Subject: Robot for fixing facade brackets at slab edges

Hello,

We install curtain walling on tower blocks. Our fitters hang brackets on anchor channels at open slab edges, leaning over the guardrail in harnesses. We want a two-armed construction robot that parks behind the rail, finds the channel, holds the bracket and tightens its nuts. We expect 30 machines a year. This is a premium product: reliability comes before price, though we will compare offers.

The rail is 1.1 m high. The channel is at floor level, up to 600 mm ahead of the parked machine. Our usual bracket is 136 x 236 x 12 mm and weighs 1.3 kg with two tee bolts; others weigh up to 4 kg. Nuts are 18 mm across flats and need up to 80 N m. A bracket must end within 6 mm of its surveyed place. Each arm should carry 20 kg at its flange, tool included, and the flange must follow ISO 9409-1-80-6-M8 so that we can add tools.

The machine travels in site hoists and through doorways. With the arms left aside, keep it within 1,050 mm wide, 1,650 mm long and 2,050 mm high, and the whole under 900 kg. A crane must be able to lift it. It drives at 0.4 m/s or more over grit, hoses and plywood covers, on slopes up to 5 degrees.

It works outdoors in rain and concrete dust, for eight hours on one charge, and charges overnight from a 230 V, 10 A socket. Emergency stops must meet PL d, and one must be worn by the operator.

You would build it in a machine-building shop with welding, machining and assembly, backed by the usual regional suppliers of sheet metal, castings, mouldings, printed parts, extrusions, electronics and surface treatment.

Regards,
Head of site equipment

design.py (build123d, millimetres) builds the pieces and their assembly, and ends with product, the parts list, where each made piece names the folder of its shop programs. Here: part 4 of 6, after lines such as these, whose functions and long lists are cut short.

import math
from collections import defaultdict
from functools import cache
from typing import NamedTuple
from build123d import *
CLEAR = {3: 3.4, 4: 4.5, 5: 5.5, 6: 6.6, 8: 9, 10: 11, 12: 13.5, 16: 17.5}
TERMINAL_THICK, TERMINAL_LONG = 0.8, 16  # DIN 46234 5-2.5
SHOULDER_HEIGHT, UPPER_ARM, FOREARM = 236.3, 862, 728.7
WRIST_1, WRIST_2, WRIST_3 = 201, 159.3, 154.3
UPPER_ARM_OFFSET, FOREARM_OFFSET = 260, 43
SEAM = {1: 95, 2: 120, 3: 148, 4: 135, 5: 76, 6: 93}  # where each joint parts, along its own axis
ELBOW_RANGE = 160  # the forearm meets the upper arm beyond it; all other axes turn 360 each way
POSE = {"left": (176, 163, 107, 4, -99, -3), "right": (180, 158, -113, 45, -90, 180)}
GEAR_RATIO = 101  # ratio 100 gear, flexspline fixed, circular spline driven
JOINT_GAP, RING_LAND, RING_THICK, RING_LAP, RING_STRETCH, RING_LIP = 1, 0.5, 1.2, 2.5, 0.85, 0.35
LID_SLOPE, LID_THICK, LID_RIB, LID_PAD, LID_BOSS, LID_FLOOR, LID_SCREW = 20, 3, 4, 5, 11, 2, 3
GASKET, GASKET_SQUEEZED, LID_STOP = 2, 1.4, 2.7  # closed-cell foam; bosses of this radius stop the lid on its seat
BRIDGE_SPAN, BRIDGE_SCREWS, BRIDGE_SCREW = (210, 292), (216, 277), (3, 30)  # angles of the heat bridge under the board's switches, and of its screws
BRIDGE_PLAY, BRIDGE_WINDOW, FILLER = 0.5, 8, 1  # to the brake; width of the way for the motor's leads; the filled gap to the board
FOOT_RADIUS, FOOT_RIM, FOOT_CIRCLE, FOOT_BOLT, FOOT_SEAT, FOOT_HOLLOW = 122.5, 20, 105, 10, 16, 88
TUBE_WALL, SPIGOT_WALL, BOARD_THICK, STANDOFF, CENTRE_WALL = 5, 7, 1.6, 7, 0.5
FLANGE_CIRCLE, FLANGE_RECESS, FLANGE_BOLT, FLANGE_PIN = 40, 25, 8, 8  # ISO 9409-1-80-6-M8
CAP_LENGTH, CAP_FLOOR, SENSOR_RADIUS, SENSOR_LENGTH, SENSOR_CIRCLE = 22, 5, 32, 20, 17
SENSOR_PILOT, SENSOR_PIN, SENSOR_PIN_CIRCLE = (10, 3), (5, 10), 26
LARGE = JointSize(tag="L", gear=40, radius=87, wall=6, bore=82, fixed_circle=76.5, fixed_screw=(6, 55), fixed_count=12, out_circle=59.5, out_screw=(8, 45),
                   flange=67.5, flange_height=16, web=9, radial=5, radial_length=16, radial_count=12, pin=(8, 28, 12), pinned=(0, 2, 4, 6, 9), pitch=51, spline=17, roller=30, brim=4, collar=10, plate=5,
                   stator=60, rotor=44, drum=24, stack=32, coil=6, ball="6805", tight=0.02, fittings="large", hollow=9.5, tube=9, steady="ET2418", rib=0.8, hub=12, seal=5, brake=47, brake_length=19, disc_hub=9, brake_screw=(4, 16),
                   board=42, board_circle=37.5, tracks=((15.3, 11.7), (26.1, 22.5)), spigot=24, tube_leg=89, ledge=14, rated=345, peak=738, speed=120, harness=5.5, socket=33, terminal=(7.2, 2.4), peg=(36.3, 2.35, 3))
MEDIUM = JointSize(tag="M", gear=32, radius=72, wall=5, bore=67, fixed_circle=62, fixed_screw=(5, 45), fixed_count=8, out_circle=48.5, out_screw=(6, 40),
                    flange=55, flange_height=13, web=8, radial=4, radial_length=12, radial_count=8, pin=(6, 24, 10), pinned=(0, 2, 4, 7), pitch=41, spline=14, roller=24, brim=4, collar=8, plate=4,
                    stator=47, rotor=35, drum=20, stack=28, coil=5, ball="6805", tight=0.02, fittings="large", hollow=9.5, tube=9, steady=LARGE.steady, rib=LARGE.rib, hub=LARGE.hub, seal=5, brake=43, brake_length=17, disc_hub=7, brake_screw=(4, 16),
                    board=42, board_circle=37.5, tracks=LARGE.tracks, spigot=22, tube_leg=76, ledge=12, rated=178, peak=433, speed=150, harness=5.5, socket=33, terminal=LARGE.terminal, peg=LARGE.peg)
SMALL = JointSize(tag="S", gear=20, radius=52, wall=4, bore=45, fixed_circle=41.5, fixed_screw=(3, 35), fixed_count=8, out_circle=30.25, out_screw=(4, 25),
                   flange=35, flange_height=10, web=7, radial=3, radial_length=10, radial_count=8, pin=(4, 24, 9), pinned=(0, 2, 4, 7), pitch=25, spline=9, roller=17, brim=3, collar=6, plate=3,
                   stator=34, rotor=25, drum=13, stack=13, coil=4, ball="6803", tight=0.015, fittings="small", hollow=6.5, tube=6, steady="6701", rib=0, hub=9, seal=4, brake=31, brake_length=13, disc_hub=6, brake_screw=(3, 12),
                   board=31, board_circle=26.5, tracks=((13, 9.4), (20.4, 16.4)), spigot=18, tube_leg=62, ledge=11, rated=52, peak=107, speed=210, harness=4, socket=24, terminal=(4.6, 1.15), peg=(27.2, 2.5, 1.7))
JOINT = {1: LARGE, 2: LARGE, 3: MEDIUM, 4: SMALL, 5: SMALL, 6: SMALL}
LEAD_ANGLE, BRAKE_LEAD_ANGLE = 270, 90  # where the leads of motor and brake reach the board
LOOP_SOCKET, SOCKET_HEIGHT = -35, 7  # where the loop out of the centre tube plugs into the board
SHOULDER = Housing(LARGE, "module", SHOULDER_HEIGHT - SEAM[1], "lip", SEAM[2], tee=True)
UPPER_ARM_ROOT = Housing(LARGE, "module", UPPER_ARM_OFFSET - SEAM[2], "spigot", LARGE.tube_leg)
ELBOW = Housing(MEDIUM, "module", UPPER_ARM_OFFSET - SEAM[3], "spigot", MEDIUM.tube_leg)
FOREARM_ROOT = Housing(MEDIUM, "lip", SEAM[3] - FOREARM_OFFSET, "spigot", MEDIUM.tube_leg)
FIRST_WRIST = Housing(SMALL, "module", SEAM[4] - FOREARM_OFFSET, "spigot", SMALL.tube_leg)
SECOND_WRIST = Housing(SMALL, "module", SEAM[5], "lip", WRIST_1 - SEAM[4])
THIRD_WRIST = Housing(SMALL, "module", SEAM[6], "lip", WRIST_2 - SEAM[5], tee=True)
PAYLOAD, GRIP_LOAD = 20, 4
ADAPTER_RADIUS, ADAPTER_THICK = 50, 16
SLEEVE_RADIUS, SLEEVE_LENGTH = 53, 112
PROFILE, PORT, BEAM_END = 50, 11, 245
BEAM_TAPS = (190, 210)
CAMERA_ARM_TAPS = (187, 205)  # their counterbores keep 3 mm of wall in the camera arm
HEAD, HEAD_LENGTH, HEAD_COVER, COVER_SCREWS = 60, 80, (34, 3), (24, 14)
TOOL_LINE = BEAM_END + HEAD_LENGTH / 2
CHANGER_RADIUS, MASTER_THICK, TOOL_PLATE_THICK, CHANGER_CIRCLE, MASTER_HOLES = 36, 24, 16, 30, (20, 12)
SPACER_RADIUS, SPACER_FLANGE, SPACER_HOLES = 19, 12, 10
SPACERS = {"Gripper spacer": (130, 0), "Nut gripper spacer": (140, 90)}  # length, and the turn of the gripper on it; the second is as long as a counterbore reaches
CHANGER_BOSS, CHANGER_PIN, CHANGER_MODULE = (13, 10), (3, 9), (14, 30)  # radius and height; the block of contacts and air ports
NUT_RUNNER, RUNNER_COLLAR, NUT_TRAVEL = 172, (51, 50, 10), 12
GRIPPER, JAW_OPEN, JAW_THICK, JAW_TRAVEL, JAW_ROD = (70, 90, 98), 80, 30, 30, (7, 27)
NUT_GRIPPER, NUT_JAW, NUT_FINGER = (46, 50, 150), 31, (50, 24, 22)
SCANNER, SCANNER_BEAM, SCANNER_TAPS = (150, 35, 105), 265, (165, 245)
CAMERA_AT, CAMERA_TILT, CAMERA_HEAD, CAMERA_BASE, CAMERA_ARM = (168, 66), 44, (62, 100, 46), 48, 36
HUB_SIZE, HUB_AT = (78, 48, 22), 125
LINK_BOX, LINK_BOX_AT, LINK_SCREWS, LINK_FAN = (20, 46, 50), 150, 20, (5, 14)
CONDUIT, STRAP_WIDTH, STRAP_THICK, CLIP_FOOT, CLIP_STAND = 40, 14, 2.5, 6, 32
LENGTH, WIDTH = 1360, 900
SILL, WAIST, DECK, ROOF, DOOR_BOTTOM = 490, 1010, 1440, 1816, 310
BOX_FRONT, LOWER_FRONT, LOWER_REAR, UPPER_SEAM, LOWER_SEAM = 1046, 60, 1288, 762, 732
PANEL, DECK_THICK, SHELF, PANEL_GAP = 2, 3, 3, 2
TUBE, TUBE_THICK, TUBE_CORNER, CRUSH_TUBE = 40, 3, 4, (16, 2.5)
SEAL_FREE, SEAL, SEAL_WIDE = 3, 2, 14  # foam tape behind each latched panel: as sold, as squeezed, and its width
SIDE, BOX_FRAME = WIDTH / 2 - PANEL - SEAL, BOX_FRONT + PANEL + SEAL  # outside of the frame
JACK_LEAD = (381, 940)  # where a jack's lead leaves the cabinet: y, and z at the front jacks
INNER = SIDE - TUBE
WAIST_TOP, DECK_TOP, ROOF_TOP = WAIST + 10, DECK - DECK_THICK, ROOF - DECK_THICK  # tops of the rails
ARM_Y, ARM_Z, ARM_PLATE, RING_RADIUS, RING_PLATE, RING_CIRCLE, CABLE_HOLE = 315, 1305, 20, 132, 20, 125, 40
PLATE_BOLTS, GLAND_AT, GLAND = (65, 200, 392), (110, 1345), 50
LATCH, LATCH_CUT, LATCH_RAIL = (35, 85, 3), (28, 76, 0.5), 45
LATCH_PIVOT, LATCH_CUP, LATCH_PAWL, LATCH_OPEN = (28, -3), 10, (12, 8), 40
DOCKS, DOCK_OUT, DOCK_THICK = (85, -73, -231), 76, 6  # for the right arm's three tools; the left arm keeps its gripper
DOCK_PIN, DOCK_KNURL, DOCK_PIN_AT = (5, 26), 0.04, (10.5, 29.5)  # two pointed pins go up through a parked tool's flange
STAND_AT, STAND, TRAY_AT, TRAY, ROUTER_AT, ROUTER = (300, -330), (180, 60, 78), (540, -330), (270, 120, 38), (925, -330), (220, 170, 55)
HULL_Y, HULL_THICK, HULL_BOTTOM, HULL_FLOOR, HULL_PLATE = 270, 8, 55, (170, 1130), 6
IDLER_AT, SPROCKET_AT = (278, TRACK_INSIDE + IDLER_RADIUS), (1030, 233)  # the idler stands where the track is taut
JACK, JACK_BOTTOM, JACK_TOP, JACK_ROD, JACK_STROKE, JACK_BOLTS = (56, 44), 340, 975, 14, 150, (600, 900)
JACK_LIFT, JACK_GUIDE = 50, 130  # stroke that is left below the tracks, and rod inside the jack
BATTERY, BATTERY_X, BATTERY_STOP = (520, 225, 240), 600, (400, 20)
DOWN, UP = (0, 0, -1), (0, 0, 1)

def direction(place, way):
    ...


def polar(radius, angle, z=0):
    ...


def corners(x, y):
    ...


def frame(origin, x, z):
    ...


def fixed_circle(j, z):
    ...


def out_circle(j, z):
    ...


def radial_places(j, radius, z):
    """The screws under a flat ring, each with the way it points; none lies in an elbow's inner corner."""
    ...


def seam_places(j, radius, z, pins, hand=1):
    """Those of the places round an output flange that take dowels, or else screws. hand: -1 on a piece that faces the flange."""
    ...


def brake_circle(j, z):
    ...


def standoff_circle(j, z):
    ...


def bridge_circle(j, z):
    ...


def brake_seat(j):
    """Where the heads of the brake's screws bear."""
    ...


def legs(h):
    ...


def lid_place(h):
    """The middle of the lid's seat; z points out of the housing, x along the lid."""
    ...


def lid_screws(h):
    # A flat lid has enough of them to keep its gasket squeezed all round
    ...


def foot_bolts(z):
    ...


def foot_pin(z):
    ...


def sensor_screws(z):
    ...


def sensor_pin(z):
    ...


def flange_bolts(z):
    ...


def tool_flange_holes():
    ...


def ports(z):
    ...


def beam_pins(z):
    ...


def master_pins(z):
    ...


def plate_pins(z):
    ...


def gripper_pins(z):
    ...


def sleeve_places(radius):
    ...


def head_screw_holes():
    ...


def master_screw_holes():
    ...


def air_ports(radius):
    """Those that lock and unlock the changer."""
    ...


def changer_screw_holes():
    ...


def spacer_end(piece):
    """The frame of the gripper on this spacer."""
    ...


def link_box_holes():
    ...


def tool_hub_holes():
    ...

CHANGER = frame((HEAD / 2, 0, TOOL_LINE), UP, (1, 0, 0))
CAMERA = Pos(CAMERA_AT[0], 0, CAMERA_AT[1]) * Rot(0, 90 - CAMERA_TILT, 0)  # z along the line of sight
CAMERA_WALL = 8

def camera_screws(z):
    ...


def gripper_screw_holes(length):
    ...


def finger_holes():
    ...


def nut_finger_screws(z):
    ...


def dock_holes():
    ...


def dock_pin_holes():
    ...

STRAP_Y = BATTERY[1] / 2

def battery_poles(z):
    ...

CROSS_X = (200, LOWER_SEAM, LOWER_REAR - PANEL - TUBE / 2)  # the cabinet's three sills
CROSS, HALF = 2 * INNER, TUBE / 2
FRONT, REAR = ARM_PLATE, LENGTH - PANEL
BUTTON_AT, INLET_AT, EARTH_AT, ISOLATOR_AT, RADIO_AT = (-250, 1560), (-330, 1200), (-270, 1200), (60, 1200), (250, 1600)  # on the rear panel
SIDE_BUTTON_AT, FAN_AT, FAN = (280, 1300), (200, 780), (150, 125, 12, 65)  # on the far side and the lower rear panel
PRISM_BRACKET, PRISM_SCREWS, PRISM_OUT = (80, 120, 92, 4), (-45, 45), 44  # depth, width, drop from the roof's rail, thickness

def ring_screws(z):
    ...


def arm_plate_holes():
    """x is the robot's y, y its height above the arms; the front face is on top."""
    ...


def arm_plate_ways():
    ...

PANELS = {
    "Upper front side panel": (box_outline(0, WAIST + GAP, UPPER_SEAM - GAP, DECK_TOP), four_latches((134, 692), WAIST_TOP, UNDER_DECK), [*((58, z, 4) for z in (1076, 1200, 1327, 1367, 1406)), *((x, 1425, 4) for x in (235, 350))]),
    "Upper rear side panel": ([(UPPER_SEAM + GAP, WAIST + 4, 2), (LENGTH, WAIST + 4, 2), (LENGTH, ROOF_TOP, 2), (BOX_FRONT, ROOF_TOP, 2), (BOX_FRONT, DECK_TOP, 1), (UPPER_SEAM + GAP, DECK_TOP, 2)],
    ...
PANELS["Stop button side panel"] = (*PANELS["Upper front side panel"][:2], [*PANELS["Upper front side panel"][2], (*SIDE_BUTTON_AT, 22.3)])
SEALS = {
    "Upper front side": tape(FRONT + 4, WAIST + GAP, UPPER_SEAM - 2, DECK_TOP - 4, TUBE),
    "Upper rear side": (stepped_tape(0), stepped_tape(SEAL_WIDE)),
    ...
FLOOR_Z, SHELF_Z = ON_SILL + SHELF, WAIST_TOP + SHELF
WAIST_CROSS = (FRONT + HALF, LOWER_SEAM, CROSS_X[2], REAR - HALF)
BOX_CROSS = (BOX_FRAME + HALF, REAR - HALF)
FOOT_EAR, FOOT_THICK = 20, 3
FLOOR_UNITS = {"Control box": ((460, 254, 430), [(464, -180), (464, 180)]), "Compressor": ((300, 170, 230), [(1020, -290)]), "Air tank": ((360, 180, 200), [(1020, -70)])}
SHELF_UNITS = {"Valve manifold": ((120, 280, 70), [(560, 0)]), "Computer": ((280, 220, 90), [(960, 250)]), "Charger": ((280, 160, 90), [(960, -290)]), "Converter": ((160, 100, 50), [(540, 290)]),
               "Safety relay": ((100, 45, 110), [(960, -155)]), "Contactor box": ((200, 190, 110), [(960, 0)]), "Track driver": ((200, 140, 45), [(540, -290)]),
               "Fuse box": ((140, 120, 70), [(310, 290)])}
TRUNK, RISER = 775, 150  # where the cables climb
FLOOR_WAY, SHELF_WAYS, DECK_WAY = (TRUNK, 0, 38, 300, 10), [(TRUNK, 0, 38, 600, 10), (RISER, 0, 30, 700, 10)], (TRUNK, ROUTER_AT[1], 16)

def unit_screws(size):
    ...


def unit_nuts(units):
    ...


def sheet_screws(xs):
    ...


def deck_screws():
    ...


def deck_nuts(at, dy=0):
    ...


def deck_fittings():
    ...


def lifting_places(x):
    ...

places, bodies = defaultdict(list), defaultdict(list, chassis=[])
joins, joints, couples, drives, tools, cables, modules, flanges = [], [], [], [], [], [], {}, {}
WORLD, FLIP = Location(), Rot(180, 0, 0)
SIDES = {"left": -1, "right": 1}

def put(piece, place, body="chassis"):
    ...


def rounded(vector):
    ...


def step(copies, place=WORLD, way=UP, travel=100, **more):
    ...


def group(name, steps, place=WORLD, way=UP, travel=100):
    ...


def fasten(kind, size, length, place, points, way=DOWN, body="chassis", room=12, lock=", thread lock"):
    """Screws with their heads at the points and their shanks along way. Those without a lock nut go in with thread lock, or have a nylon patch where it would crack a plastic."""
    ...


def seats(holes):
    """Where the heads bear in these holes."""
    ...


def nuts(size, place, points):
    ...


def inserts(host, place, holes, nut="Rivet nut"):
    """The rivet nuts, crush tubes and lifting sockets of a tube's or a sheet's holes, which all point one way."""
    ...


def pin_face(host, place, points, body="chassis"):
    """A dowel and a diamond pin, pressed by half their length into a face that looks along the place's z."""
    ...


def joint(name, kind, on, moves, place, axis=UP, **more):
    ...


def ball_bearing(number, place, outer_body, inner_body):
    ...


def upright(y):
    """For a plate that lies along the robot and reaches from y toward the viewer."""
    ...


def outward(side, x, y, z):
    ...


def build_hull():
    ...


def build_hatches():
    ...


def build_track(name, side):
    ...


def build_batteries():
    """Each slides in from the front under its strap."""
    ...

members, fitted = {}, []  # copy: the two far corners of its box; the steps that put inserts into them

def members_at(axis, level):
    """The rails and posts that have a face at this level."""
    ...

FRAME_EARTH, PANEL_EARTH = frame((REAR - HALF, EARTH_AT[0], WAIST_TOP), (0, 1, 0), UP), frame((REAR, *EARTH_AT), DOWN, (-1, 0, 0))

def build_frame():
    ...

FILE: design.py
def build_jack(name, x, y, turn):
    place = Pos(x, y, 0) * Rot(0, 0, turn)
    jack, rod = put("Jack", place), put("Jack rod", place, name)
    steps = [step([jack, rod], place), step(put("Jack foot", place, name), place, DOWN, 40), fasten("Cap", 10, 30, place, [(0, 0, 12)], UP, name)]
    joint(name, "slide", "chassis", name, place, range=[-JACK_LIFT, JACK_STROKE - JACK_LIFT])
    drives.append({"joint": name, "by": [jack, rod], "rated": 6000, "peak": 6000, "speed": 10, "brake": True})
    return [*group(name, steps, place, (-1, 0, 0)), fasten("Cap", 10, 55, place, [(JACK[0] / 2 + TUBE, 0, z) for z in JACK_BOLTS], (-1, 0, 0))]


def build_inside():
    """Floor and shelf slide in from the rear; the units follow from the rear and the sides."""
    steps = []
    for piece, units, z, xs, trims in (("Cabinet floor", FLOOR_UNITS, FLOOR_Z, CROSS_X, [FLOOR_WAY]), ("Shelf", SHELF_UNITS, SHELF_Z, WAIST_CROSS[:3], SHELF_WAYS)):
        at = Pos(0, 0, z - SHELF)
        sheet = put(piece, at)
        steps += [{"group": piece, "steps": [step(sheet), inserts(sheet, at, unit_nuts(units))]}, {"put": ["@" + piece], "path": [[0, 0, 18], [1400, 0, 0]]},
                  fasten("Button", 5, 16, Pos(0, 0, z), sheet_screws(xs)),
                  {"put": [put(f"Edge trim {long}", at * Pos(x, y)) for x, y, _, long, _ in trims], "in_place": "wound"}]  # a strip that is pushed on along the edge
        for name, (size, spots) in units.items():
            for x, y in spots:
                steps += [{"put": [put(name, Pos(x, y, z))], "path": [[0, 0, 10], *([[1600 - x, 0, 0]] if x > TRUNK else [[-20, 0, 0], [0, math.copysign(700, y), 0]])]},
                          fasten("Cap", 5, 16, Pos(x, y, z + FOOT_THICK), unit_screws(size), room=120)]
    return steps


def latch_panel(panel, piece, outside):
    """outside: the frame of the panel's outer face, with the panel's own x."""
    steps = []
    for x, z, turn in PANELS[piece][1]:
        at, body = outside(x, z) * Rot(0, 0, turn), f"latch {len(places['Latch']) + 1}"
        latch, lever = put("Latch", at), put("Latch lever", at, body)
        joins.append([latch, panel, "snap"])
        joint(body, "hinge", "chassis", body, at * Pos(0, *LATCH_PIVOT), (-1, 0, 0), range=[0, LATCH_OPEN], holds_by=[lever, latch])
        steps.append(step([latch, lever], at, travel=70, turn={"at": rounded((at * Pos(0, LATCH[1] / 2, 0)).position), "axis": rounded(direction(at, (1, 0, 0))), "angle": -45}))
    return steps


def sealed(panel, piece, place, way):
    """The step that sticks a panel's seal to it."""
    seal = put(piece.removesuffix(" panel") + " seal", place)
    joins.append([seal, panel, "glue"])
    return step(seal, way=way)

def facing(way, x):
    """For a panel across the robot with its inner face at x."""
    return frame((x, 0, 0), (0, way, 0), (way, 0, 0))


def stop_button(place):
    return [step(put("Stop button", place), place), step(put("Stop button nut", place * Pos(0, 0, -PANEL) * FLIP), place, DOWN, 60)]


def build_rear_panel():
    """It carries the switches and the inlet, so it is screwed on and bedded in sealant; the sides open instead."""
    place, (_, _, drop, thick) = facing(1, REAR), PRISM_BRACKET
    panel, stud = put("Upper rear panel", place), put("Earth stud", place * Pos(*EARTH_AT, PANEL) * FLIP)
    outer = [put(name, place * Pos(*at, PANEL)) for name, at in (("Mains inlet", INLET_AT), ("Battery isolator", ISOLATOR_AT), ("Radio stop receiver", RADIO_AT))]
    outer.append(put("Radio stop transmitter", place * Pos(*RADIO_AT, PANEL)))
    joins.extend([[stud, panel, "press"], *([panel, name, "glue"] for name in members_at(0, REAR) if "Long" not in name and "Roof" not in name)])
    fittings = [step(panel), step([*outer, stud], place), step([put("Ring nut M32", place * Pos(*at) * FLIP) for at in (INLET_AT, ISOLATOR_AT, RADIO_AT)], place, DOWN, 70),
                *stop_button(place * Pos(*BUTTON_AT, PANEL)), step(put("Earth terminal", PANEL_EARTH), PANEL_EARTH, travel=20), nuts(5, place, [(*EARTH_AT, -TERMINAL_THICK)])]
    shelf = Pos(LENGTH, 0, ROOF_TOP - drop)
    return [*group("rear panel", fittings, place), fasten("Button", 5, 16, place, [(x, z, PANEL) for x, z, d in PANELS["Upper rear panel"][2] if d == CLEAR[5]]),
            step(put("Prism bracket", shelf), place), fasten("Cap", 6, 25, shelf, [(thick, y, drop - HALF) for y in PRISM_SCREWS], (-1, 0, 0)),
            step(put("Prism", shelf * Pos(PRISM_OUT, 0))), nuts(16, shelf, [(PRISM_OUT, 0, -thick)])]


def build_panels():
    steps = build_rear_panel()
    for piece, way, x, path in (("Apron", -1, FRONT, [[-100, 0, 0]]), ("Front door", -1, FRONT - SEAL, [[-100, 0, 0]]), ("Box front panel", -1, BOX_FRAME - SEAL, [[-8, 0, 0], [0, 0, 400]]),
                                ("Lower rear panel", 1, LOWER_REAR - PANEL + SEAL, [[10, 0, 0], [0, 0, -35], [150, 0, 0]])):
        place, screws = facing(way, x), [(u, z, PANEL) for u, z, d in PANELS[piece][2] if d == CLEAR[5]]
        panel = put(piece, place)
        if piece == "Apron":  # bedded in sealant
            joins.extend([panel, name, "glue"] for name in members if "Apron" in name)
            steps.append({"put": [panel], "path": path})
        else:
            parts = [step(panel), sealed(panel, piece, place * Pos(0, 0, -SEAL_FREE), (-way, 0, 0))]
            if piece == "Front door":
                parts.append(step(put("Door filter", place * Pos(0, 0, -10)), place, DOWN))
                joins.append(["Door filter-1", panel, "glue"])
            steps += [{"group": piece, "steps": parts}, {"put": ["@" + piece], "path": path}]
        steps += [*latch_panel(panel, piece, lambda u, z: place * Pos(u, z, PANEL)), *([fasten("Button", 5, 16, place, screws)] if screws else [])]
    steps.append(step(put("Filter fan", place * Pos(*FAN_AT, PANEL)), place))
    joins.append(["Filter fan-1", panel, "snap"])
    for name, side in SIDES.items():
        for kind in [kind + " panel" for kind in SEALS if "side" in kind]:
            piece, back = "Stop button side panel" if side > 0 and kind == "Upper front side panel" else kind, side * (SIDE + SEAL)
            panel = put(piece, upright(back + (side > 0) * PANEL))
            parts = [step(panel), sealed(panel, kind, upright(back + (side < 0) * SEAL_FREE), (0, -side, 0))]
            parts += stop_button(outward(side, SIDE_BUTTON_AT[0], WIDTH / 2, SIDE_BUTTON_AT[1])) if piece != kind else []
            steps += [*group(f"{name} {kind}", parts, way=(0, side, 0)), *latch_panel(panel, piece, lambda x, z: outward(side, x, WIDTH / 2, z))]
    return steps


def build_top():
    sheet, top = Pos(0, 0, DECK_TOP), Pos(0, 0, DECK)
    steps = [step(put("Deck", sheet)), inserts("Deck-1", sheet, deck_fittings(), "Closed rivet nut"), step(put("Deck gland", top * Pos(*DECK_WAY[:2]))),
             step(put("Deck gland nut", sheet * Pos(*DECK_WAY[:2]) * FLIP), way=DOWN, travel=20)]
    for piece, at, dy, grip, length, lock in (("Bracket stand", STAND_AT, 0, 6, 20, ", nylon patch"), ("Bolt tray", TRAY_AT, 0, 4, 16, ", thread lock"), ("Router", ROUTER_AT, 25, 6, 20, ", nylon patch")):
        steps += [step(put(piece, top * Pos(*at))), fasten("Cap", 5, length, top * Pos(0, 0, grip), [h.at[:2] for h in deck_nuts(at, dy)], lock=lock)]
    blanks = [put("Blanking screw", Pos(*p, z)) for x, z in ((FRONT + HALF, DECK), (BOX_CROSS[0], ROOF)) for p in lifting_places(x)]
    # Deck and roof are bedded on their rails in polyurethane sealant
    joins.extend([sheet, name, "glue"] for sheet, z in (("Deck-1", DECK_TOP), ("Roof-1", ROOF_TOP)) for name in members_at(2, z) if "post" not in name)
    joins.append([put("Deck seal", top * Pos(BOX_FRONT - 2, 0)), "Deck-1", "glue"])
    return [*group("deck", [*steps, step("Deck seal-1")]), fasten("Button", 5, 16, top, deck_screws()), step(put("Roof", Pos(0, 0, ROOF_TOP))), fasten("Button", 5, 16, Pos(0, 0, ROOF), sheet_screws(BOX_CROSS[1:])),
            step(blanks, travel=30)]


def docked(k):
    """The frame of the tool that hangs in this dock. The tool beam comes from the front, so that its hub and cameras hang ahead of the row of docks."""
    return frame((BOX_FRONT - DOCK_OUT, DOCKS[k], ROOF + DOCK_THICK + SPACER_FLANGE), (1, 0, 0), DOWN)


def build_stores():
    """The nut runner and the nut gripper in their docks, the scanner's empty dock between them, and a bracket in its stand."""
    steps, docks = [], []
    for y, piece in zip(DOCKS, ("Tool dock", "Scanner dock", "Tool dock")):
        dock = Pos(BOX_FRONT - DOCK_OUT, y, ROOF)
        docks.append(put(piece, dock))
        pins = [put("Dock pin", dock * Pos(*h.at[:2])) for h in dock_pin_holes()]
        joins.extend([pin, docks[-1], "press"] for pin in pins)
        steps += [step(docks[-1]), step(pins), fasten("Cap", 6, 25, dock, seats(dock_holes()))]
    for k, tool in ((0, "Nut runner"), (2, "Nut gripper spacer")):
        base = docked(k)
        neck = put(tool, base)
        joins.append([neck, docks[k], "rests"])
        unit = [neck, put("Nut socket", base * Pos(0, 0, NUT_RUNNER), "nut socket")] if k == 0 else neck
        tool_plate = put("Tool plate", base * Pos(0, 0, -TOOL_PLATE_THICK))
        parts = [step(tool_plate, base), pin_face(tool_plate, base, plate_pins(0)), step(unit, base), fasten("Cap", 5, 16, base, seats(changer_screw_holes()), room=80 if k == 0 else 12)]
        if k == 0:
            joint("nut socket", "hinge", "chassis", "nut socket", base * Pos(0, 0, NUT_RUNNER))
            drives.append({"joint": "nut socket", "by": unit, "rated": 25, "peak": 80, "speed": 480})
        else:
            end = base * spacer_end(tool)
            gripper, sides = put("Nut gripper", end), [(f"nut jaw {n + 1}", end * Rot(0, 0, 180 * n)) for n in range(2)]
            jaws = [put("Nut gripper jaw", at, jaw) for jaw, at in sides]
            parts += [pin_face(neck, end, gripper_pins(0)), step([gripper, *jaws], end), fasten("Cap", 6, 25, end, seats(gripper_screw_holes(NUT_GRIPPER[0])))]
            for (jaw, at), copy in zip(sides, jaws):
                parts += [step(put("Nut finger", at * frame((NUT_JAW, 0, NUT_GRIPPER[0] + 2), (1, 0, 0), (0, -1, 0)), jaw), end), fasten("Cap", 4, 12, at, nut_finger_screws(NUT_GRIPPER[0] + 8), body=jaw)]
                joint(jaw, "slide", "chassis", jaw, at * Pos(NUT_JAW, 0, NUT_GRIPPER[0] - 4), (-1, 0, 0), range=[0, NUT_TRAVEL])
                drives.append({"joint": jaw, "by": [gripper, copy], "rated": 160, "peak": 185, "speed": 100})
        steps += [{"group": f"docked tool {k + 1}", "steps": parts}, {"put": [f"@docked tool {k + 1}"], "path": [[0, 0, DOCK_PIN[1] - DOCK_THICK + 3], [-120, 0, 0]]}]
    bracket = put("Facade bracket", Pos(*STAND_AT, DECK + 14))
    joins.append([bracket, "Bracket stand-1", "rests"])
    return [*steps, step(bracket)]


def build_arm_plate():
    place = frame((ARM_PLATE, 0, ARM_Z), (0, -1, 0), (-1, 0, 0))
    wall = put("Arm plate", place)
    glands = [put("Conduit gland", place * Pos(x, y, ARM_PLATE)) for x, y, _ in arm_plate_ways()[2:]]
    lock_nuts = [put("Gland nut", place * Pos(x, y) * FLIP) for x, y, _ in arm_plate_ways()[2:]]
    return [step(wall, place), fasten("Cap", 8, 25, place, seats([h for h in arm_plate_holes() if h.pocket])), step(glands, place), step(lock_nuts, place, DOWN, 20)]


# ---------------------------------------------------------------- arms
def link_frames(name):
    """The foot's frame and those of links 1 to 6, each with z along its axis."""
    offsets = (WORLD, Pos(0, 0, SHOULDER_HEIGHT) * Rot(90, 0, 0), Pos(UPPER_ARM, 0, 0), Pos(FOREARM, 0, 0), Pos(0, 0, WRIST_1) * Rot(0, 90, 0), Pos(0, 0, WRIST_2) * Rot(0, 90, 0))
    frames = [frame((-RING_PLATE, SIDES[name] * ARM_Y, ARM_Z), UP, (-1, 0, 0))]
    for offset, angle in zip(offsets, POSE[name]):
        frames.append(frames[-1] * offset * Rot(0, 0, angle))
    return frames


def build_module(name, axis, seam, out, case, driven, housing, link_frame):
    """Joint module: "seam" turns with the housing's body "case", "out" with the body "driven"."""
    j, title = JOINT[axis], f"{name} axis {axis}"
    rotor_body, tag = title + " rotor", j.tag
    fixed, turning, output = (lambda piece, at=at, body=body: put(f"{piece} {tag}", at, body) for at, body in ((seam, case), (seam, rotor_body), (out, driven)))
    can, stator, lid, seal, flexspline, outer, brake, wear = map(fixed, ("Motor housing", "Stator", "Bearing plate", "Shaft seal", "Flexspline", "Output bearing outer ring", "Brake", "Wear ring"))
    shaft, rotor, cam, disc, motor_ring = map(turning, ("Motor shaft", "Rotor", "Wave generator", "Brake disc", "Motor encoder ring"))
    inner, spline, flange, tube, output_ring = map(output, ("Output bearing inner ring", "Circular spline", "Output flange", "Centre tube", "Output encoder ring"))
    front, rear = (ball_bearing(j.ball, seam * Pos(0, 0, z), case, rotor_body) for z in (j.z_plate, j.z_floor - j.race))
    spring = put(f"Wave spring {j.ball}", seam * Pos(0, 0, j.z_spring), case)
    hub, steady = put(f"Encoder hub {j.fittings}", seam * Pos(0, 0, j.z_hub), rotor_body), ball_bearing(j.steady, seam * Pos(0, 0, j.z_hub), rotor_body, driven)
    board = put(f"Drive board {j.board * 2}", seam * Pos(0, 0, j.z_board) * FLIP, case)
    bush, face_seal = put(f"Lead bush {j.fittings}", seam * Pos(*polar(j.board_circle, LEAD_ANGLE, j.z_floor)), case), put(f"Face seal {j.fittings}", out, driven)
    joins.extend([[bush, can, "press"], [face_seal, tube, "press"], [stator, can, "glue"], [rotor, shaft, "glue"], [tube, flange, "glue"], [output_ring, tube, "glue"], [lid, can, "press"], [seal, lid, "press"], [front[0], lid, "glue"],
                  [front[1], shaft, "press"], [rear[1], shaft, "press"], [cam, shaft, "press"], [disc, shaft, "press"], [hub, shaft, "press"], [motor_ring, hub, "glue"], [wear, housing, "press"],
                  [steady[0], hub, "glue"], [rear[0], can, "glue"]])  # both outer rings slip in; the wave spring sets the preload, retaining compound keeps it
    deep = -j.z_board + 30
    on, under = (lambda copies, way=way: step(copies, seam, way, deep) for way in (UP, DOWN))
    cooling = []
    if j is not SMALL:  # a wrist's board loses only 3 W at the rated torque
        bridge, filler = fixed("Heat bridge"), put("Gap filler", seam * Pos(0, 0, j.z_board), case)
        joins.append([filler, bridge, "glue"])
        cooling = [under(bridge), fasten("Cap", *BRIDGE_SCREW, seam, bridge_circle(j, j.z_board + FILLER), UP, case), {"put": [filler], "in_place": "poured"}]
    # The brake disc is pressed on before the bearing plate goes in, while a hollow anvil reaches the collar of the rotor's drum and centres the shaft
    # Encoder hub and wave generator are pressed on while the shaft's other end is free to be backed up, so that the balls take no force
    # One gauge, which lands on the three standoffs, sets both encoder rings to ENCODER_GAP: it presses the hub on, and later holds the output ring while its glue cures
    steps = [on(can), on(bush), on(stator), on(spring), *group(rotor_body, [on(shaft), under(rotor), under(rear), on(front)], seam, UP, deep),
             under([brake, disc]), fasten("Cap", *j.brake_screw, seam, brake_circle(j, brake_seat(j)), UP, case), *group(title + " plate", [on(lid), on(seal)], seam, UP, deep),
             under([put("Standoff", seam * Pos(*p) * FLIP, case) for p in standoff_circle(j, j.z_brake)]), *group(title + " hub", [under(hub), under(steady), under(motor_ring)], seam, DOWN, deep),
             on(flexspline), on(cam), on([outer, inner]), on(spline), *group(title + " flange", [on(flange), under(tube), under(face_seal)], seam, UP, deep),
             fasten("Cap", *j.out_screw, out, out_circle(j, j.flange_height), body=driven), under(output_ring),
             *cooling, under(board), fasten("Cap", 3, 6, seam, standoff_circle(j, j.z_board - BOARD_THICK), UP, case)]
    modules[name, axis], flanges[name, axis] = (seam, case, driven), flange
    parent, child = (driven, case) if axis < 3 else (case, driven)
    angle, limit = POSE[name][axis - 1], ELBOW_RANGE if axis == 3 else 360
    # Each board stores its count of turns, and the brake keeps it true while the arm is off
    # The range is the arm's own; the controller narrows it for the conduit and the cabinet
    joint(title, "hinge", parent, child, Location(Plane(seam.position, z_dir=direction(link_frame, UP))), range=[-limit - angle, limit - angle])
    joint(rotor_body, "hinge", case, rotor_body, Location(Plane(seam.position, z_dir=direction(link_frame, UP))))
    couples.append({"follows": rotor_body, "drive": title, "ratio": -GEAR_RATIO if axis < 3 else GEAR_RATIO, "between": [cam, spline], "unit": True})
    drives.append({"joint": title, "by": [stator, rotor], "rated": j.rated, "peak": j.peak, "speed": j.speed, "brake": True})
    return [*group(title, steps, seam, UP, deep), fasten("Cap", *j.fixed_screw, seam, fixed_circle(j, j.z_spline), body=case), step(wear, seam, UP, 50)]


def close_seam(j, place, radius, length, body, seat, flange=None):
    """The radial screws of a seam, its dowels if it holds an output flange, and the flat ring that is stretched over them."""
    ring, (d, long, deep), steps = put(f"Flat ring {j.tag}", place, body), j.pin, []
    joins.append([ring, seat, "press"])
    for p, way in seam_places(j, j.flange - deep, j.ring / 2, True) if flange else []:
        at = place * Location(Plane(p, z_dir=-Vector(way)))
        steps.append(step(put(f"Pull dowel {d}x{long}", at, body), at, travel=long + 10))
        joins.append([steps[-1]["put"][0], flange, "press"])
    holes = seam_places(j, radius, j.ring / 2, False) if flange else radial_places(j, radius, j.ring / 2)
    steps += [fasten("Sunk", j.radial, length, place, [p], way, body, room=12 + j.land - radius) for p, way in holes]
    return [*steps, {"put": [ring], "in_place": "opened"}]  # an endless band, stretched over the link


def close_lid(h, place, body):
    seat, kind = place * lid_place(h), f"{'Flat lid' if h.tee else 'Lid'} {h.size.tag}"
    return [step(put(kind + " gasket", seat, body), seat, travel=50), step(put(kind, seat * Pos(0, 0, GASKET_SQUEEZED), body), seat, travel=50),
            fasten("Button", LID_SCREW, 8, seat * Pos(0, 0, GASKET_SQUEEZED + LID_FLOOR), lid_screws(h), body=body)]


def build_tool(name, face, body):
    adapter, pin, beam = put("Beam adapter", face, body), put("Diamond pin 8x20", face * Pos(FLANGE_CIRCLE, 0, -12), body), put("Tool beam", face * Pos(0, 0, ADAPTER_THICK), body)
    joins.append([pin, f"Tool flange-{len(places['Tool flange'])}", "press"])
    parts = [step(adapter, face), pin_face(adapter, face, beam_pins(ADAPTER_THICK), body), step(beam, face), fasten("Cap", 6, 30, face, ports(2), UP, body), pin_face(beam, face, beam_pins(BEAM_END), body)]
    steps = [step(pin, face, travel=30), *group(f"{name} tool beam", parts, face, UP, 40), fasten("Cap", 8, 30, face, flange_bolts(ADAPTER_THICK), body=body), step(put("Sleeve", face, body), face, travel=280),
             *(fasten("Button", 4, 10, face, [p], way, body) for p, way in sleeve_places(SLEEVE_RADIUS)), step(put("Range camera", face, body), face, (-1, 0, 0)),
             fasten("Cap", 6, 40, face, [(-PROFILE / 2 - 22, 0, z) for z in BEAM_TAPS], (1, 0, 0), body),
             step(put("Camera link", face, body), face, (-1, 0, 0)), fasten("Cap", 4, 25, face, seats(link_box_holes()), (1, 0, 0), body),
             step(put("Tool hub", face, body), face, (1, 0, 0)), fasten("Cap", 6, 30, face, seats(tool_hub_holes()), (-1, 0, 0), body, room=70)]
    head, changer, back = face * Pos(0, 0, BEAM_END), face * CHANGER, face * frame((-HEAD / 2, 0, TOOL_LINE), UP, (-1, 0, 0))
    base = changer * Pos(0, 0, MASTER_THICK + TOOL_PLATE_THICK)
    block, tool_plate = put("Head block", head, body), put("Tool plate", changer * Pos(0, 0, MASTER_THICK), body)
    steps += [step(block, face), fasten("Cap", 6, 90, head, seats(head_screw_holes()), body=body), pin_face(block, changer, master_pins(0), body),
              step([put("Changer master", changer, body), tool_plate], changer), fasten("Cap", 5, 60, head, seats(master_screw_holes()), (1, 0, 0), body),
              step(put("Head cover", back, body), back, travel=30), fasten("Button", 4, 10, back * Pos(0, 0, HEAD_COVER[1]), corners(*COVER_SCREWS), body=body), pin_face(tool_plate, base, plate_pins(0), body)]
    if name == "left":  # this gripper has no dock; its changer lets a fitter take it off
        spacer, end = put("Gripper spacer", base, body), base * spacer_end("Gripper spacer")
        gripper, sides = put("Gripper", end, body), [(f"jaw {k + 1}", end * Rot(0, 0, 180 * k)) for k in range(2)]
        jaws = [put("Gripper jaw", at, jaw) for jaw, at in sides]
        steps += [step(spacer, base), fasten("Cap", 5, 16, base, seats(changer_screw_holes()), body=body), pin_face(spacer, end, gripper_pins(0), body), step([gripper, *jaws], end),
                  fasten("Cap", 6, 25, end, seats(gripper_screw_holes(GRIPPER[0])), body=body)]
        for (jaw, at), copy in zip(sides, jaws):
            finger = at * frame((0, 0, 0), (1, 0, 0), (0, -1, 0))
            steps += [step(put("Bracket finger", finger, jaw), at, (1, 0, 0)), fasten("Cap", 6, 20, finger, seats(finger_holes()[:4]), (-1, 0, 0), jaw)]
            joint(jaw, "slide", body, jaw, at * Pos(JAW_OPEN, 0, GRIPPER[0] / 2), (-1, 0, 0), range=[0, JAW_TRAVEL])
            drives.append({"joint": jaw, "by": [gripper, copy], "rated": 660, "peak": 750, "speed": 100})
        return steps
    foot, bar = put("Scanner foot", base, body), base * Pos(0, 0, SPACER_FLANGE) * Rot(0, 0, 180)
    parts = [step(foot, base), pin_face(foot, base, beam_pins(SPACER_FLANGE), body), step(put("Scanner beam", bar, body), base), fasten("Cap", 6, 20, base, ports(6.5), UP, body)]
    steps += [*group("scanner beam", parts, base), fasten("Cap", 5, 16, base, seats(changer_screw_holes()), body=body), step(put("Profile scanner", bar, body), bar, (0, -1, 0)),
              fasten("Cap", 6, 40, bar, [(0, -PROFILE / 2 - SCANNER[1] + 13, z) for z in SCANNER_TAPS], (0, 1, 0), body)]
    parts = [step(put("Camera arm", face, body), face)]
    for y in (-CAMERA_BASE / 2, CAMERA_BASE / 2):
        eye = face * CAMERA * Pos(0, y, CAMERA_WALL - CAMERA_HEAD[0] / 2)
        parts += [step(put("Camera", eye, body), eye), fasten("Cap", 3, 12, eye, camera_screws(-CAMERA_WALL), UP, body)]
    return [*steps, *group("stereo camera", parts, face, (1, 0, 0), 40), fasten("Cap", 6, 30, face, [(PROFILE / 2 + 12, 0, z) for z in CAMERA_ARM_TAPS], (-1, 0, 0), body)]


# Conduit straps: link, place along it, the way the clip points round it, and the swivel of the clip
STRAPS = {"left": [(2, 300, 76, -18), (2, 680, 90, 40), (3, 370, 78, -32), (3, 645, 88, -12), (6, 31, -5, -15)],
          "right": [(2, 270, 105, -30), (2, 635, 221, -35), (3, 275, -85, -52), (3, 570, -95, 76), (6, 31, 2, 5)]}


def strap_places(name):
    """Link, place of the band and place of the clip."""
    f, rows = link_frames(name), []
    for k, x, turn, swivel in STRAPS[name]:
        band_place = f[k] * (Pos(0, 0, SEAM[6] + x) if k == 6 else Pos(x, 0, UPPER_ARM_OFFSET if k == 2 else FOREARM_OFFSET) * Rot(0, 90, 0)) * Rot(0, 0, turn)
        rows.append((k, band_place, band_place * Pos((MEDIUM if k == 2 else SMALL).land + CLIP_STAND, 0, 0) * Rot(swivel, 0, 0)))
    return rows


def housing_places(name):
    """Each housing with its shape, link and place."""
    f = link_frames(name)
    table = {"Shoulder housing": (SHOULDER, 1, (0, 0, SHOULDER_HEIGHT), (0, -1, 0), DOWN), "Upper arm root": (UPPER_ARM_ROOT, 2, (0, 0, UPPER_ARM_OFFSET), (1, 0, 0), DOWN),
             "Elbow housing": (ELBOW, 2, (UPPER_ARM, 0, UPPER_ARM_OFFSET), (-1, 0, 0), DOWN), "Forearm root": (FOREARM_ROOT, 3, (0, 0, FOREARM_OFFSET), (1, 0, 0), UP),
             "First wrist housing": (FIRST_WRIST, 3, (FOREARM, 0, FOREARM_OFFSET), (-1, 0, 0), UP), "Second wrist housing": (SECOND_WRIST, 4, (0, 0, WRIST_1), DOWN, (1, 0, 0)),
             "Third wrist housing": (THIRD_WRIST, 5, (0, 0, WRIST_2), DOWN, (1, 0, 0))}
    return [(piece, h, k, f[k] * frame(*where)) for piece, (h, k, *where) in table.items()]


def build_arm(name):
    f, link = link_frames(name), ["chassis", *(f"{name} link {k}" for k in range(1, 7))]
    shapes, links, at, case = zip(*((h, link[k], place, put(piece, place, link[k])) for piece, h, k, place in housing_places(name)))
    z_end, x_end = ([place * leg * Pos(0, 0, length) for h, place in zip(shapes, at) for _, length, leg in [legs(h)[n]]] for n in (0, 1))
    wrist = f[6] * Pos(0, 0, SEAM[6])
    outs = {1: f[0] * Pos(0, 0, SEAM[1]) * FLIP, 2: x_end[0] * FLIP, 3: z_end[3] * FLIP, 4: x_end[5] * FLIP, 5: x_end[6] * FLIP, 6: wrist}
    holder, driven = {1: 0, 2: 1, 3: 2, 4: 4, 5: 5, 6: 6}, {1: 0, 2: 1, 3: 3, 4: 4, 5: 5, 6: 6}
    module = lambda k: [step(case[holder[k]]), *build_module(name, k, z_end[holder[k]], outs[k], links[holder[k]], link[driven[k]], case[holder[k]], f[k])]
    mate = lambda k, steps, seat: [*group(f"{name} link {k} whole", steps, f[k], DOWN if k == 3 else UP, 45), *close_seam(JOINT[k], outs[k], JOINT[k].radial_seat, JOINT[k].radial_length, link[driven[k]], seat, flanges[name, k])]

    def long_link(piece, root, tip, root_steps, tip_steps):
        tube, steps = put(piece, x_end[root], links[root]), []
        joins.extend([tube, case[k], "glue"] for k in (root, tip))
        steps = [*root_steps, step(tube, x_end[root], travel=40), *group(f"{name} {piece} end", tip_steps, x_end[root], UP, 40)]
        for k in (root, tip):
            steps += close_seam(shapes[k].size, x_end[k] * Pos(0, 0, RING_LAP), shapes[k].size.land, 12 if shapes[k].size is LARGE else 10, links[root], tube)
        return tube, steps

    ring, dowel, foot = put("Adapter ring", f[0] * Pos(0, 0, -RING_PLATE)), put("Dowel 8x20", f[0] * Pos(*foot_pin(-12))), put("Arm foot", f[0])
    joins.append([dowel, ring, "press"])
    steps = [step(ring, f[0]), fasten("Cap", 6, 25, f[0], ring_screws(-7)), step(dowel, f[0], travel=30), step(foot, f[0]), fasten("Cap", FOOT_BOLT, 35, f[0], foot_bolts(FOOT_SEAT)), *mate(1, module(1), foot)]
    upper, parts = long_link("Upper arm tube", 1, 2, module(2), module(3))
    steps += mate(2, parts, case[0])
    fore, parts = long_link("Forearm tube", 3, 4, [step(case[3])], module(4))
    steps += [*mate(3, parts, case[3]), *mate(4, module(5), case[5]), *mate(5, module(6), case[6])]
    cap, flange = put("Wrist cap", wrist, link[6]), put("Tool flange", wrist, link[6])
    sensor = put("Force sensor", wrist, link[6])
    rear, front = (put("Diamond pin", wrist * Pos(*sensor_pin(z)) * turn * Pos(0, 0, -SENSOR_PIN[1] / 2), link[6]) for z, turn in ((CAP_LENGTH, FLIP), (CAP_LENGTH + SENSOR_LENGTH, WORLD)))
    joins.extend([pin, sensor, "press"] for pin in (rear, front))
    parts = [step(sensor, wrist), step(rear, wrist, DOWN, 20), step(front, wrist, UP, 20), step(cap, wrist, DOWN), fasten("Cap", 5, 12, wrist, sensor_screws(CAP_LENGTH - CAP_FLOOR), UP, link[6]),
             {"put": [put("Flange O-ring", wrist, link[6])], "in_place": "opened"},  # stretched over the collar into its groove
             step(flange, wrist), fasten("Cap", 5, 16, wrist, seats([h for h in tool_flange_holes() if h.pocket]), body=link[6])]
    steps += mate(6, parts, cap)
    for h, place, body in zip(shapes, at, links):
        steps += close_lid(h, place, body)
    for k, place, eye in strap_places(name):
        strap, clip = put("Conduit strap M" if k == 2 else "Conduit strap S", place, link[k]), put("Conduit clip", eye, link[k])
        joins.append([strap, {2: upper, 3: fore, 6: flange}[k], "tie"])  # closed by hook and loop
        steps += [{"put": [strap], "in_place": "tied"}, step(clip, place, (1, 0, 0), 20)]
    face = f[6] * Pos(0, 0, WRIST_3)
    tools.append({"on": flange, "at": rounded(face.position), "payload_kg": PAYLOAD})
    return steps + build_tool(name, face, link[6])


JACKS = [(f"{end} {name} jack", x, side * (INNER + HALF), turn) for end, x, turn in (("front", LOWER_FRONT - JACK[0] / 2, 0), ("rear", LOWER_REAR - PANEL + JACK[0] / 2, 180)) for name, side in SIDES.items()]


def build_robot():
    return [*build_hull(), *(s for name, side in SIDES.items() for s in build_track(name, side)), *build_batteries(), *build_hatches(), *build_frame(), *build_inside(), *(s for jack in JACKS for s in build_jack(*jack)),
            *build_arm_plate(), *build_top(), *build_panels(), *build_arm("right"), *build_arm("left"), *build_stores()]


# ================================================================ cables
def cable(d, finish, stations):
    cables.append({"d": d, "finish": finish, "through": [[body, [round(v, 2) for v in at], [round(v, 4) for v in way.normalized()]] for body, at, way in stations]})


def run(d, points, body="chassis", finish="black rubber", bend=4.5):
    """Straight runs with round corners, "bend" diameters in radius where there is room. body: one for all, or one for each point."""
    points, on = [Vector(p) for p in points], [body] * len(points) if isinstance(body, str) else body
    ways = [b - a for a, b in zip(points, points[1:])]
    room = [way.length / (1 + (0 < k < len(ways) - 1)) for k, way in enumerate(ways)]
    stations = [(on[0], points[0], ways[0])]
    for k, (before, after) in enumerate(zip(ways, ways[1:])):
        reach = min(max(bend * d * math.tan(math.radians(before.get_angle(after)) / 2), 2 * d), room[k], room[k + 1])
        stations += [(on[k + 1], points[k + 1] - before.normalized() * reach, before), (on[k + 1], points[k + 1] + after.normalized() * reach, after)]
    stations.append((on[-1], points[-1], ways[-1]))
    cable(d, finish, [s for s, last in zip(stations, [None, *stations]) if not last or (s[1] - last[1]).length > 0.5])


def spots(place, *points):
    return [(place * Pos(*p)).position for p in points]


def port(unit, u, v, k=0):
    """A socket in the top of a unit, u and v in halves of its length and width."""
    (long, wide, high), middles = {**FLOOR_UNITS, **SHELF_UNITS}[unit]
    return middles[k][0] + u * long / 2, middles[k][1] + v * wide / 2, (FLOOR_Z if unit in FLOOR_UNITS else SHELF_Z) + high

def lay_base_cables():
    levels = iter(range(SHELF_Z + 150, DECK_TOP - TUBE, 6))

    def over(d, start, *rest, finish="black rubber", z=None):
        z = z or next(levels)
        run(d, [start, (*start[:2], z), (*rest[0][:2], z), *rest], finish=finish)

    def drop(d, start, y, z, x, **more):
        over(d, start, (TRUNK, y, z), (x, y, z), **more)

    box_rear, power_face = port("Control box", 1, 0)[0], port("Contactor box", -1, 0)[0]
    for k, side in enumerate(SIDES.values()):
        for (x, y, z), way in zip(battery_poles(14), (27.5 * side - 12.5, 27.5 * side + 12.5)):
            x, y, z = x + BATTERY_X, y + side * STRAP_Y, z + HULL_BOTTOM + HULL_PLATE
            run(10, [(x, y, z), (x, y, z + 45), (TRUNK, way, SILL - 10), (TRUNK, way, SHELF_Z + 70), (power_face, way, SHELF_Z + 70)], finish="red rubber" if way > 27.5 * side else "black rubber")
        run(10, [(power_face, side * 70, SHELF_Z + 45), (TRUNK, side * 70, SHELF_Z + 45), (TRUNK, side * 70, 900), (box_rear, side * 70, 900)])
        drop(6, port("Computer", -0.85, side * 0.2), side * 200, 900, box_rear, finish="blue rubber")
        drop(5, port("Safety relay", -0.8, side * 0.4), side * 230, 900, box_rear, finish="yellow rubber")
        for d, u, y in ((12, 0.85, 130), (6, 0.6, 105)):  # a gearmotor's phases; its brake and encoder
            over(d, port("Track driver", u, side * 0.3), (TRUNK, side * y, 420), (SPROCKET_AT[0], side * y, 420), (SPROCKET_AT[0], side * y, SPROCKET_AT[1] + 58))
        pole = "red rubber" if side > 0 else "black rubber"
        over(10, port("Contactor box", -0.8, side * 0.15 - 0.5), port("Track driver", 0.3, side * 0.2 - 0.5), finish=pole)
        over(10, port("Contactor box", 0.4, 0.6 + side * 0.2), (LENGTH - 150, ISOLATOR_AT[0] + side * 8, ISOLATOR_AT[1]), (LENGTH - 55, ISOLATOR_AT[0] + side * 8, ISOLATOR_AT[1]), finish="red rubber", z=1300)
        jack, lead, high, behind = side * (INNER + HALF - JACK[1] / 2), side * JACK_LEAD[0], JACK_LEAD[1], (LOWER_REAR - PANEL + REAR - TUBE) / 2
        over(5, port("Track driver", -0.85, side * 0.6), (RISER, side * 330, high), (RISER - 50, lead, high), (FRONT + HALF, lead, high), (FRONT + HALF, jack, high), z=DECK_TOP - TUBE - 12 - 8 * k)
        over(5, port("Track driver", 0.85, side * 0.75), (behind, lead, high), (behind, jack, high))
    for d, start, end in ((10, ("Contactor box", -0.8, 0.5), ("Converter", 0.8, 0)), (10, ("Charger", 0.8, 0), ("Contactor box", 0.8, 0)), (12, ("Converter", -0.8, 0), ("Fuse box", 0.8, 0)),
                          (6, ("Fuse box", 0.8, 0.6), ("Computer", -0.85, 0.7)), (5, ("Fuse box", 0.8, -0.6), ("Safety relay", 0.8, 0.4)), (8, ("Fuse box", 0, -0.8), ("Valve manifold", 0, 0.8)),
                          (9, ("Fuse box", -0.4, -0.8), ("Track driver", 0, 0.8)), (5, ("Computer", -0.85, -0.7), ("Track driver", 0.3, 0.8)), (6, ("Computer", 0, -0.8), ("Valve manifold", 0.8, 0.3))):
        over(d, port(*start), port(*end))
    for u, end in ((0.8, ("Contactor box", 0.8, -0.7)), (0.4, ("Fuse box", -0.8, 0)), (0, ("Valve manifold", 0.8, -0.1)), (-0.4, ("Track driver", -0.4, 0.8))):
        over(5, port("Safety relay", u, -0.6), port(*end), finish="yellow rubber")
    drop(8, port("Fuse box", 0, 0.8), -270, 700, port("Compressor", -1, 0)[0])
    drop(5, port("Fuse box", -0.4, 0.8), FAN_AT[0] + 50, FAN_AT[1], LOWER_REAR + SEAL - FAN[3])
    charger, inlet, (y, z) = port("Charger", 0.8, -0.5), LENGTH - 40, INLET_AT
    run(8, [charger, (*charger[:2], z), (inlet, y, z)])
    lug, lead_in = (TERMINAL_LONG, 0, 2), (TERMINAL_LONG + 40, 0, 2)
    run(3, [(inlet, y + 9, z), (inlet - 40, y + 9, z), (inlet - 40, y + 30, z - 90), *spots(PANEL_EARTH, (TERMINAL_LONG + 74, 0, 12), lead_in, lug)], finish="green rubber")
    run(3, [*spots(PANEL_EARTH, lug, lead_in), (REAR - 90, EARTH_AT[0] + 100, WAIST_TOP + 80), *spots(FRAME_EARTH, (TERMINAL_LONG + 90, 0, 12), lead_in, lug)], finish="green rubber")
    tank = port("Air tank", -1, 0)
    drop(8, port("Valve manifold", 0.8, -0.5), -100, tank[2] - 90, tank[0], finish="blue plastic")
    over(8, port("Compressor", 0.8, 0.7), port("Air tank", 0.6, 0), finish="blue plastic", z=830)
    over(5, port("Safety relay", 0, 0.8), (REAR - 100, BUTTON_AT[0], BUTTON_AT[1]), (LENGTH - 45, *BUTTON_AT), finish="yellow rubber")
    over(5, port("Safety relay", 0.4, 0.8), (REAR - 100, *RADIO_AT), (LENGTH - 20, *RADIO_AT), finish="yellow rubber")
    over(5, port("Safety relay", -0.4, 0.8), (SIDE_BUTTON_AT[0], 200, SIDE_BUTTON_AT[1]), (SIDE_BUTTON_AT[0], WIDTH / 2 - 45, SIDE_BUTTON_AT[1]), finish="yellow rubber", z=DECK_TOP - TUBE - 30)
    over(6, port("Computer", 0.3, -0.8), (*DECK_WAY[:2], DECK + ROUTER[2] - 6), (ROUTER_AT[0] - ROUTER[0] / 2 + 8, ROUTER_AT[1], DECK + ROUTER[2] - 6), finish="blue rubber")


def lay_harness(name):
    """Supply and bus go from board to board through the hollow joints; motor and brake are wired straight to their board."""
    # Each braid is drawn as one cable that ends at the supply plug; the bus pair's tail to its own plug is left out
    def through(axis):
        """From the output side of a joint, along its centre tube and in a loop to the board."""
        (seam, case, driven), j = modules[name, axis], JOINT[axis]
        top, (x, y, _) = j.z_board - BOARD_THICK - SOCKET_HEIGHT, polar(j.socket, LOOP_SOCKET)
        return [(driven, spots(seam, (0, 0, j.web))[0]), *((case, p) for p in spots(seam, (0, 0, top - j.socket / 2), (x, y, top - j.socket / 2), (x, y, top)))]

    def plug(axis):
        """From a board's edge toward the other leg of its housing."""
        (seam, case, _), j = modules[name, axis], JOINT[axis]
        z = j.z_board - BOARD_THICK - 3
        return [(case, p) for p in spots(seam, (j.board, 0, z), (j.board + 9, 0, z))]

    def ahead(axis, distance):
        seam, _, driven = modules[name, axis]
        return [(driven, spots(seam, (0, 0, distance))[0])]

    def lay(d, route):
        run(d, [p for _, p in route], [body for body, _ in route], "grey rubber")

    side, front = SIDES[name], port("Control box", -1, 0)[0]
    supply = [("chassis", p) for p in ((front, side * 290, 880), (RISER, side * 290, 880), (RISER, side * 290, 1100), (RISER, side * ARM_Y, 1200), (RISER, side * ARM_Y, ARM_Z))]
    lay(LARGE.harness, supply + through(1)[1:])
    lay(LARGE.harness, plug(1) + ahead(2, 25) + through(2)[1:])
    lay(LARGE.harness, plug(2) + plug(3)[::-1])
    lay(SMALL.harness, through(3)[:0:-1] + ahead(3, FOREARM_ROOT.z_length) + plug(4)[::-1])
    for axis in (4, 5):
        lay(SMALL.harness, through(axis)[:0:-1] + ahead(axis, SMALL.flange_height + 3) + plug(axis + 1)[::-1])
    lay(SMALL.harness, through(6)[:0:-1] + ahead(6, CAP_LENGTH - SENSOR_PILOT[1]))
    for axis, j in JOINT.items():
        seam, case, _ = modules[name, axis]
        for d, angle, z in ((j.harness, LEAD_ANGLE, j.z_stack - j.stack - j.coil), (2, BRAKE_LEAD_ANGLE, j.z_brake)):
            run(d, spots(seam, polar(j.board_circle, angle, z), polar(j.board_circle, angle, j.z_board)), case)


def lay_tool_leads(name):
    # The leads to the changer and beyond are bundles of air, supply and data lines, each drawn as one
    body, face = f"{name} link 6", link_frames(name)[6] * Pos(0, 0, WRIST_3)
    side, changer, module = HUB_SIZE[1] / 2, face * CHANGER, CHANGER_RADIUS + CHANGER_MODULE[0] - 3
    link, wall = -PROFILE / 2 - LINK_BOX[0] / 2, LINK_BOX[1] / 2
    run(4, spots(face, (38, -side, HUB_AT), (38, -48, HUB_AT), (link, -48, LINK_BOX_AT - 16), (link, -wall, LINK_BOX_AT - 16)), body)
    run(4, spots(face, (link, wall, LINK_BOX_AT + 5), (link, wall + 15, LINK_BOX_AT + 5), (link, wall + 15, BEAM_TAPS[0] - 10)), body)
    run(6, spots(face, (58, -side, HUB_AT), (58, -72, HUB_AT)) + spots(changer, (0, 72, MASTER_THICK / 2), (0, module, MASTER_THICK / 2)), body, "blue plastic" if name == "left" else "black rubber")
    for k, (x, out) in enumerate(((38, 54), (58, 66))):  # the hoses that lock and unlock the changer
        run(4, spots(face, (x, side, HUB_AT), (x, out, HUB_AT)) + spots(changer, air_ports(out)[k], air_ports(CHANGER_RADIUS - 4)[k]), body, "blue plastic")
    middle, base = MASTER_THICK + TOOL_PLATE_THICK / 2, MASTER_THICK + TOOL_PLATE_THICK
    x, y, z = (0, 33, base + SPACERS["Gripper spacer"][0]) if name == "left" else (12, 42, base + SPACER_FLANGE + sum(SCANNER_TAPS) / 2 + 3 - SCANNER[0] / 2)
    run(5, spots(changer, (0, module, middle), (0, 66, middle), (0, 66, 90), (x, y, z - 40), (x, y, z)), body)
    for way in (1, -1) * (name == "right"):
        back = spots(face * CAMERA * Pos(0, way * CAMERA_BASE / 2, -CAMERA_HEAD[0] / 2), (0, 0, CAMERA_WALL), (0, 0, -28))
        run(4, back + spots(face, (100, way * 42, 62), (85, way * 44, HUB_AT), (85, way * side, HUB_AT)), body)


def lay_docked_leads():
    """From the module of each parked tool's plate, round the edge of its dock, to the tool."""
    out, module, z = 66, CHANGER_RADIUS + CHANGER_MODULE[0] - 3, -TOOL_PLATE_THICK / 2
    for k, *tail in ((0, (0, out, 90), (0, 25, 90)), (2, (0, out, SPACERS["Nut gripper spacer"][0]))):
        run(5, spots(docked(k), (0, module, z), (0, out, z), *tail))


# The corrugated conduit as it hangs: points, each with the link that carries it, and the numbers of the clips between them
CONDUIT_PATHS = {
    "left": [(0, -176, -200, 1410), (0, -182, -358, 1416), (0, -193, -475, 1304), (1, -278, -501, 1191), (1, -384, -478, 1159), (1, -464, -418, 1230), (2, -445, -342, 1351), (2, -295, -207, 1506), 0,
             (2, -287, -69, 1845), 1, (2, -426, -236, 2019), (2, -455, -350, 1910), (3, -378, -433, 1863), (3, -279, -465, 1918), 2, (3, 18, -316, 2049), 3,
             (4, 273, -267, 1942), (4, 356, -211, 1874), (5, 439, -55, 1977), (6, 350, -76, 2131), 4],
    "right": [(0, -187, 98, 1250), (0, -302, 97, 1174), (1, -419, 132, 1178), (1, -462, 212, 1295), (2, -362, 346, 1419), (2, -257, 485, 1511), 0, (2, -423, 715, 1685), 1,
             (2, -623, 597, 1891), (2, -693, 485, 1784), (2, -677, 377, 1673), (2, -588, 299, 1658), (3, -493, 312, 1759), (3, -551, 396, 1867), 2, (3, -740, 202, 1704), (3, -825, 221, 1624),
             3, (3, -976, 473, 1559), (4, -1041, 535, 1495), (4, -1124, 657, 1530), (5, -1211, 674, 1589), (5, -1299, 614, 1598), 4]}


def lay_conduit(name):
    # The corrugation is drawn smooth
    y, valves, forward = SIDES[name] * GLAND_AT[0], port("Valve manifold", -1, 0), Vector(-1, 0, 0)
    hub = link_frames(name)[6] * Pos(SMALL.land + CLIP_STAND, 0, WRIST_3 + HUB_AT - HUB_SIZE[2] / 2)
    clips = [(k, eye.position, Vector(direction(eye, UP))) for k, _, eye in strap_places(name)]
    stations = [(0, Vector(valves[0], y, valves[2] - 35), forward), (0, Vector(FRONT + TUBE, y, GLAND_AT[1]), forward), (0, Vector(-22, y, GLAND_AT[1]), forward),
                *(clips[row] if isinstance(row, int) else (row[0], Vector(row[1:]), None) for row in CONDUIT_PATHS[name]), (6, hub.position, Vector(direction(hub, UP)))]
    tangent = lambda k: sum(((b[1] - a[1]) / (b[1] - a[1]).length ** 2 for a, b in zip(stations[k - 1:k + 1], stations[k:k + 2])), Vector())
    cable(CONDUIT, "black plastic", [(f"{name} link {link}" if link else "chassis", at, tangent(k) if way is None else way) for k, (link, at, way) in enumerate(stations)])


def lay_cables():
    lay_base_cables()
    lay_docked_leads()
    for name in SIDES:
        lay_harness(name)
        lay_tool_leads(name)
        lay_conduit(name)
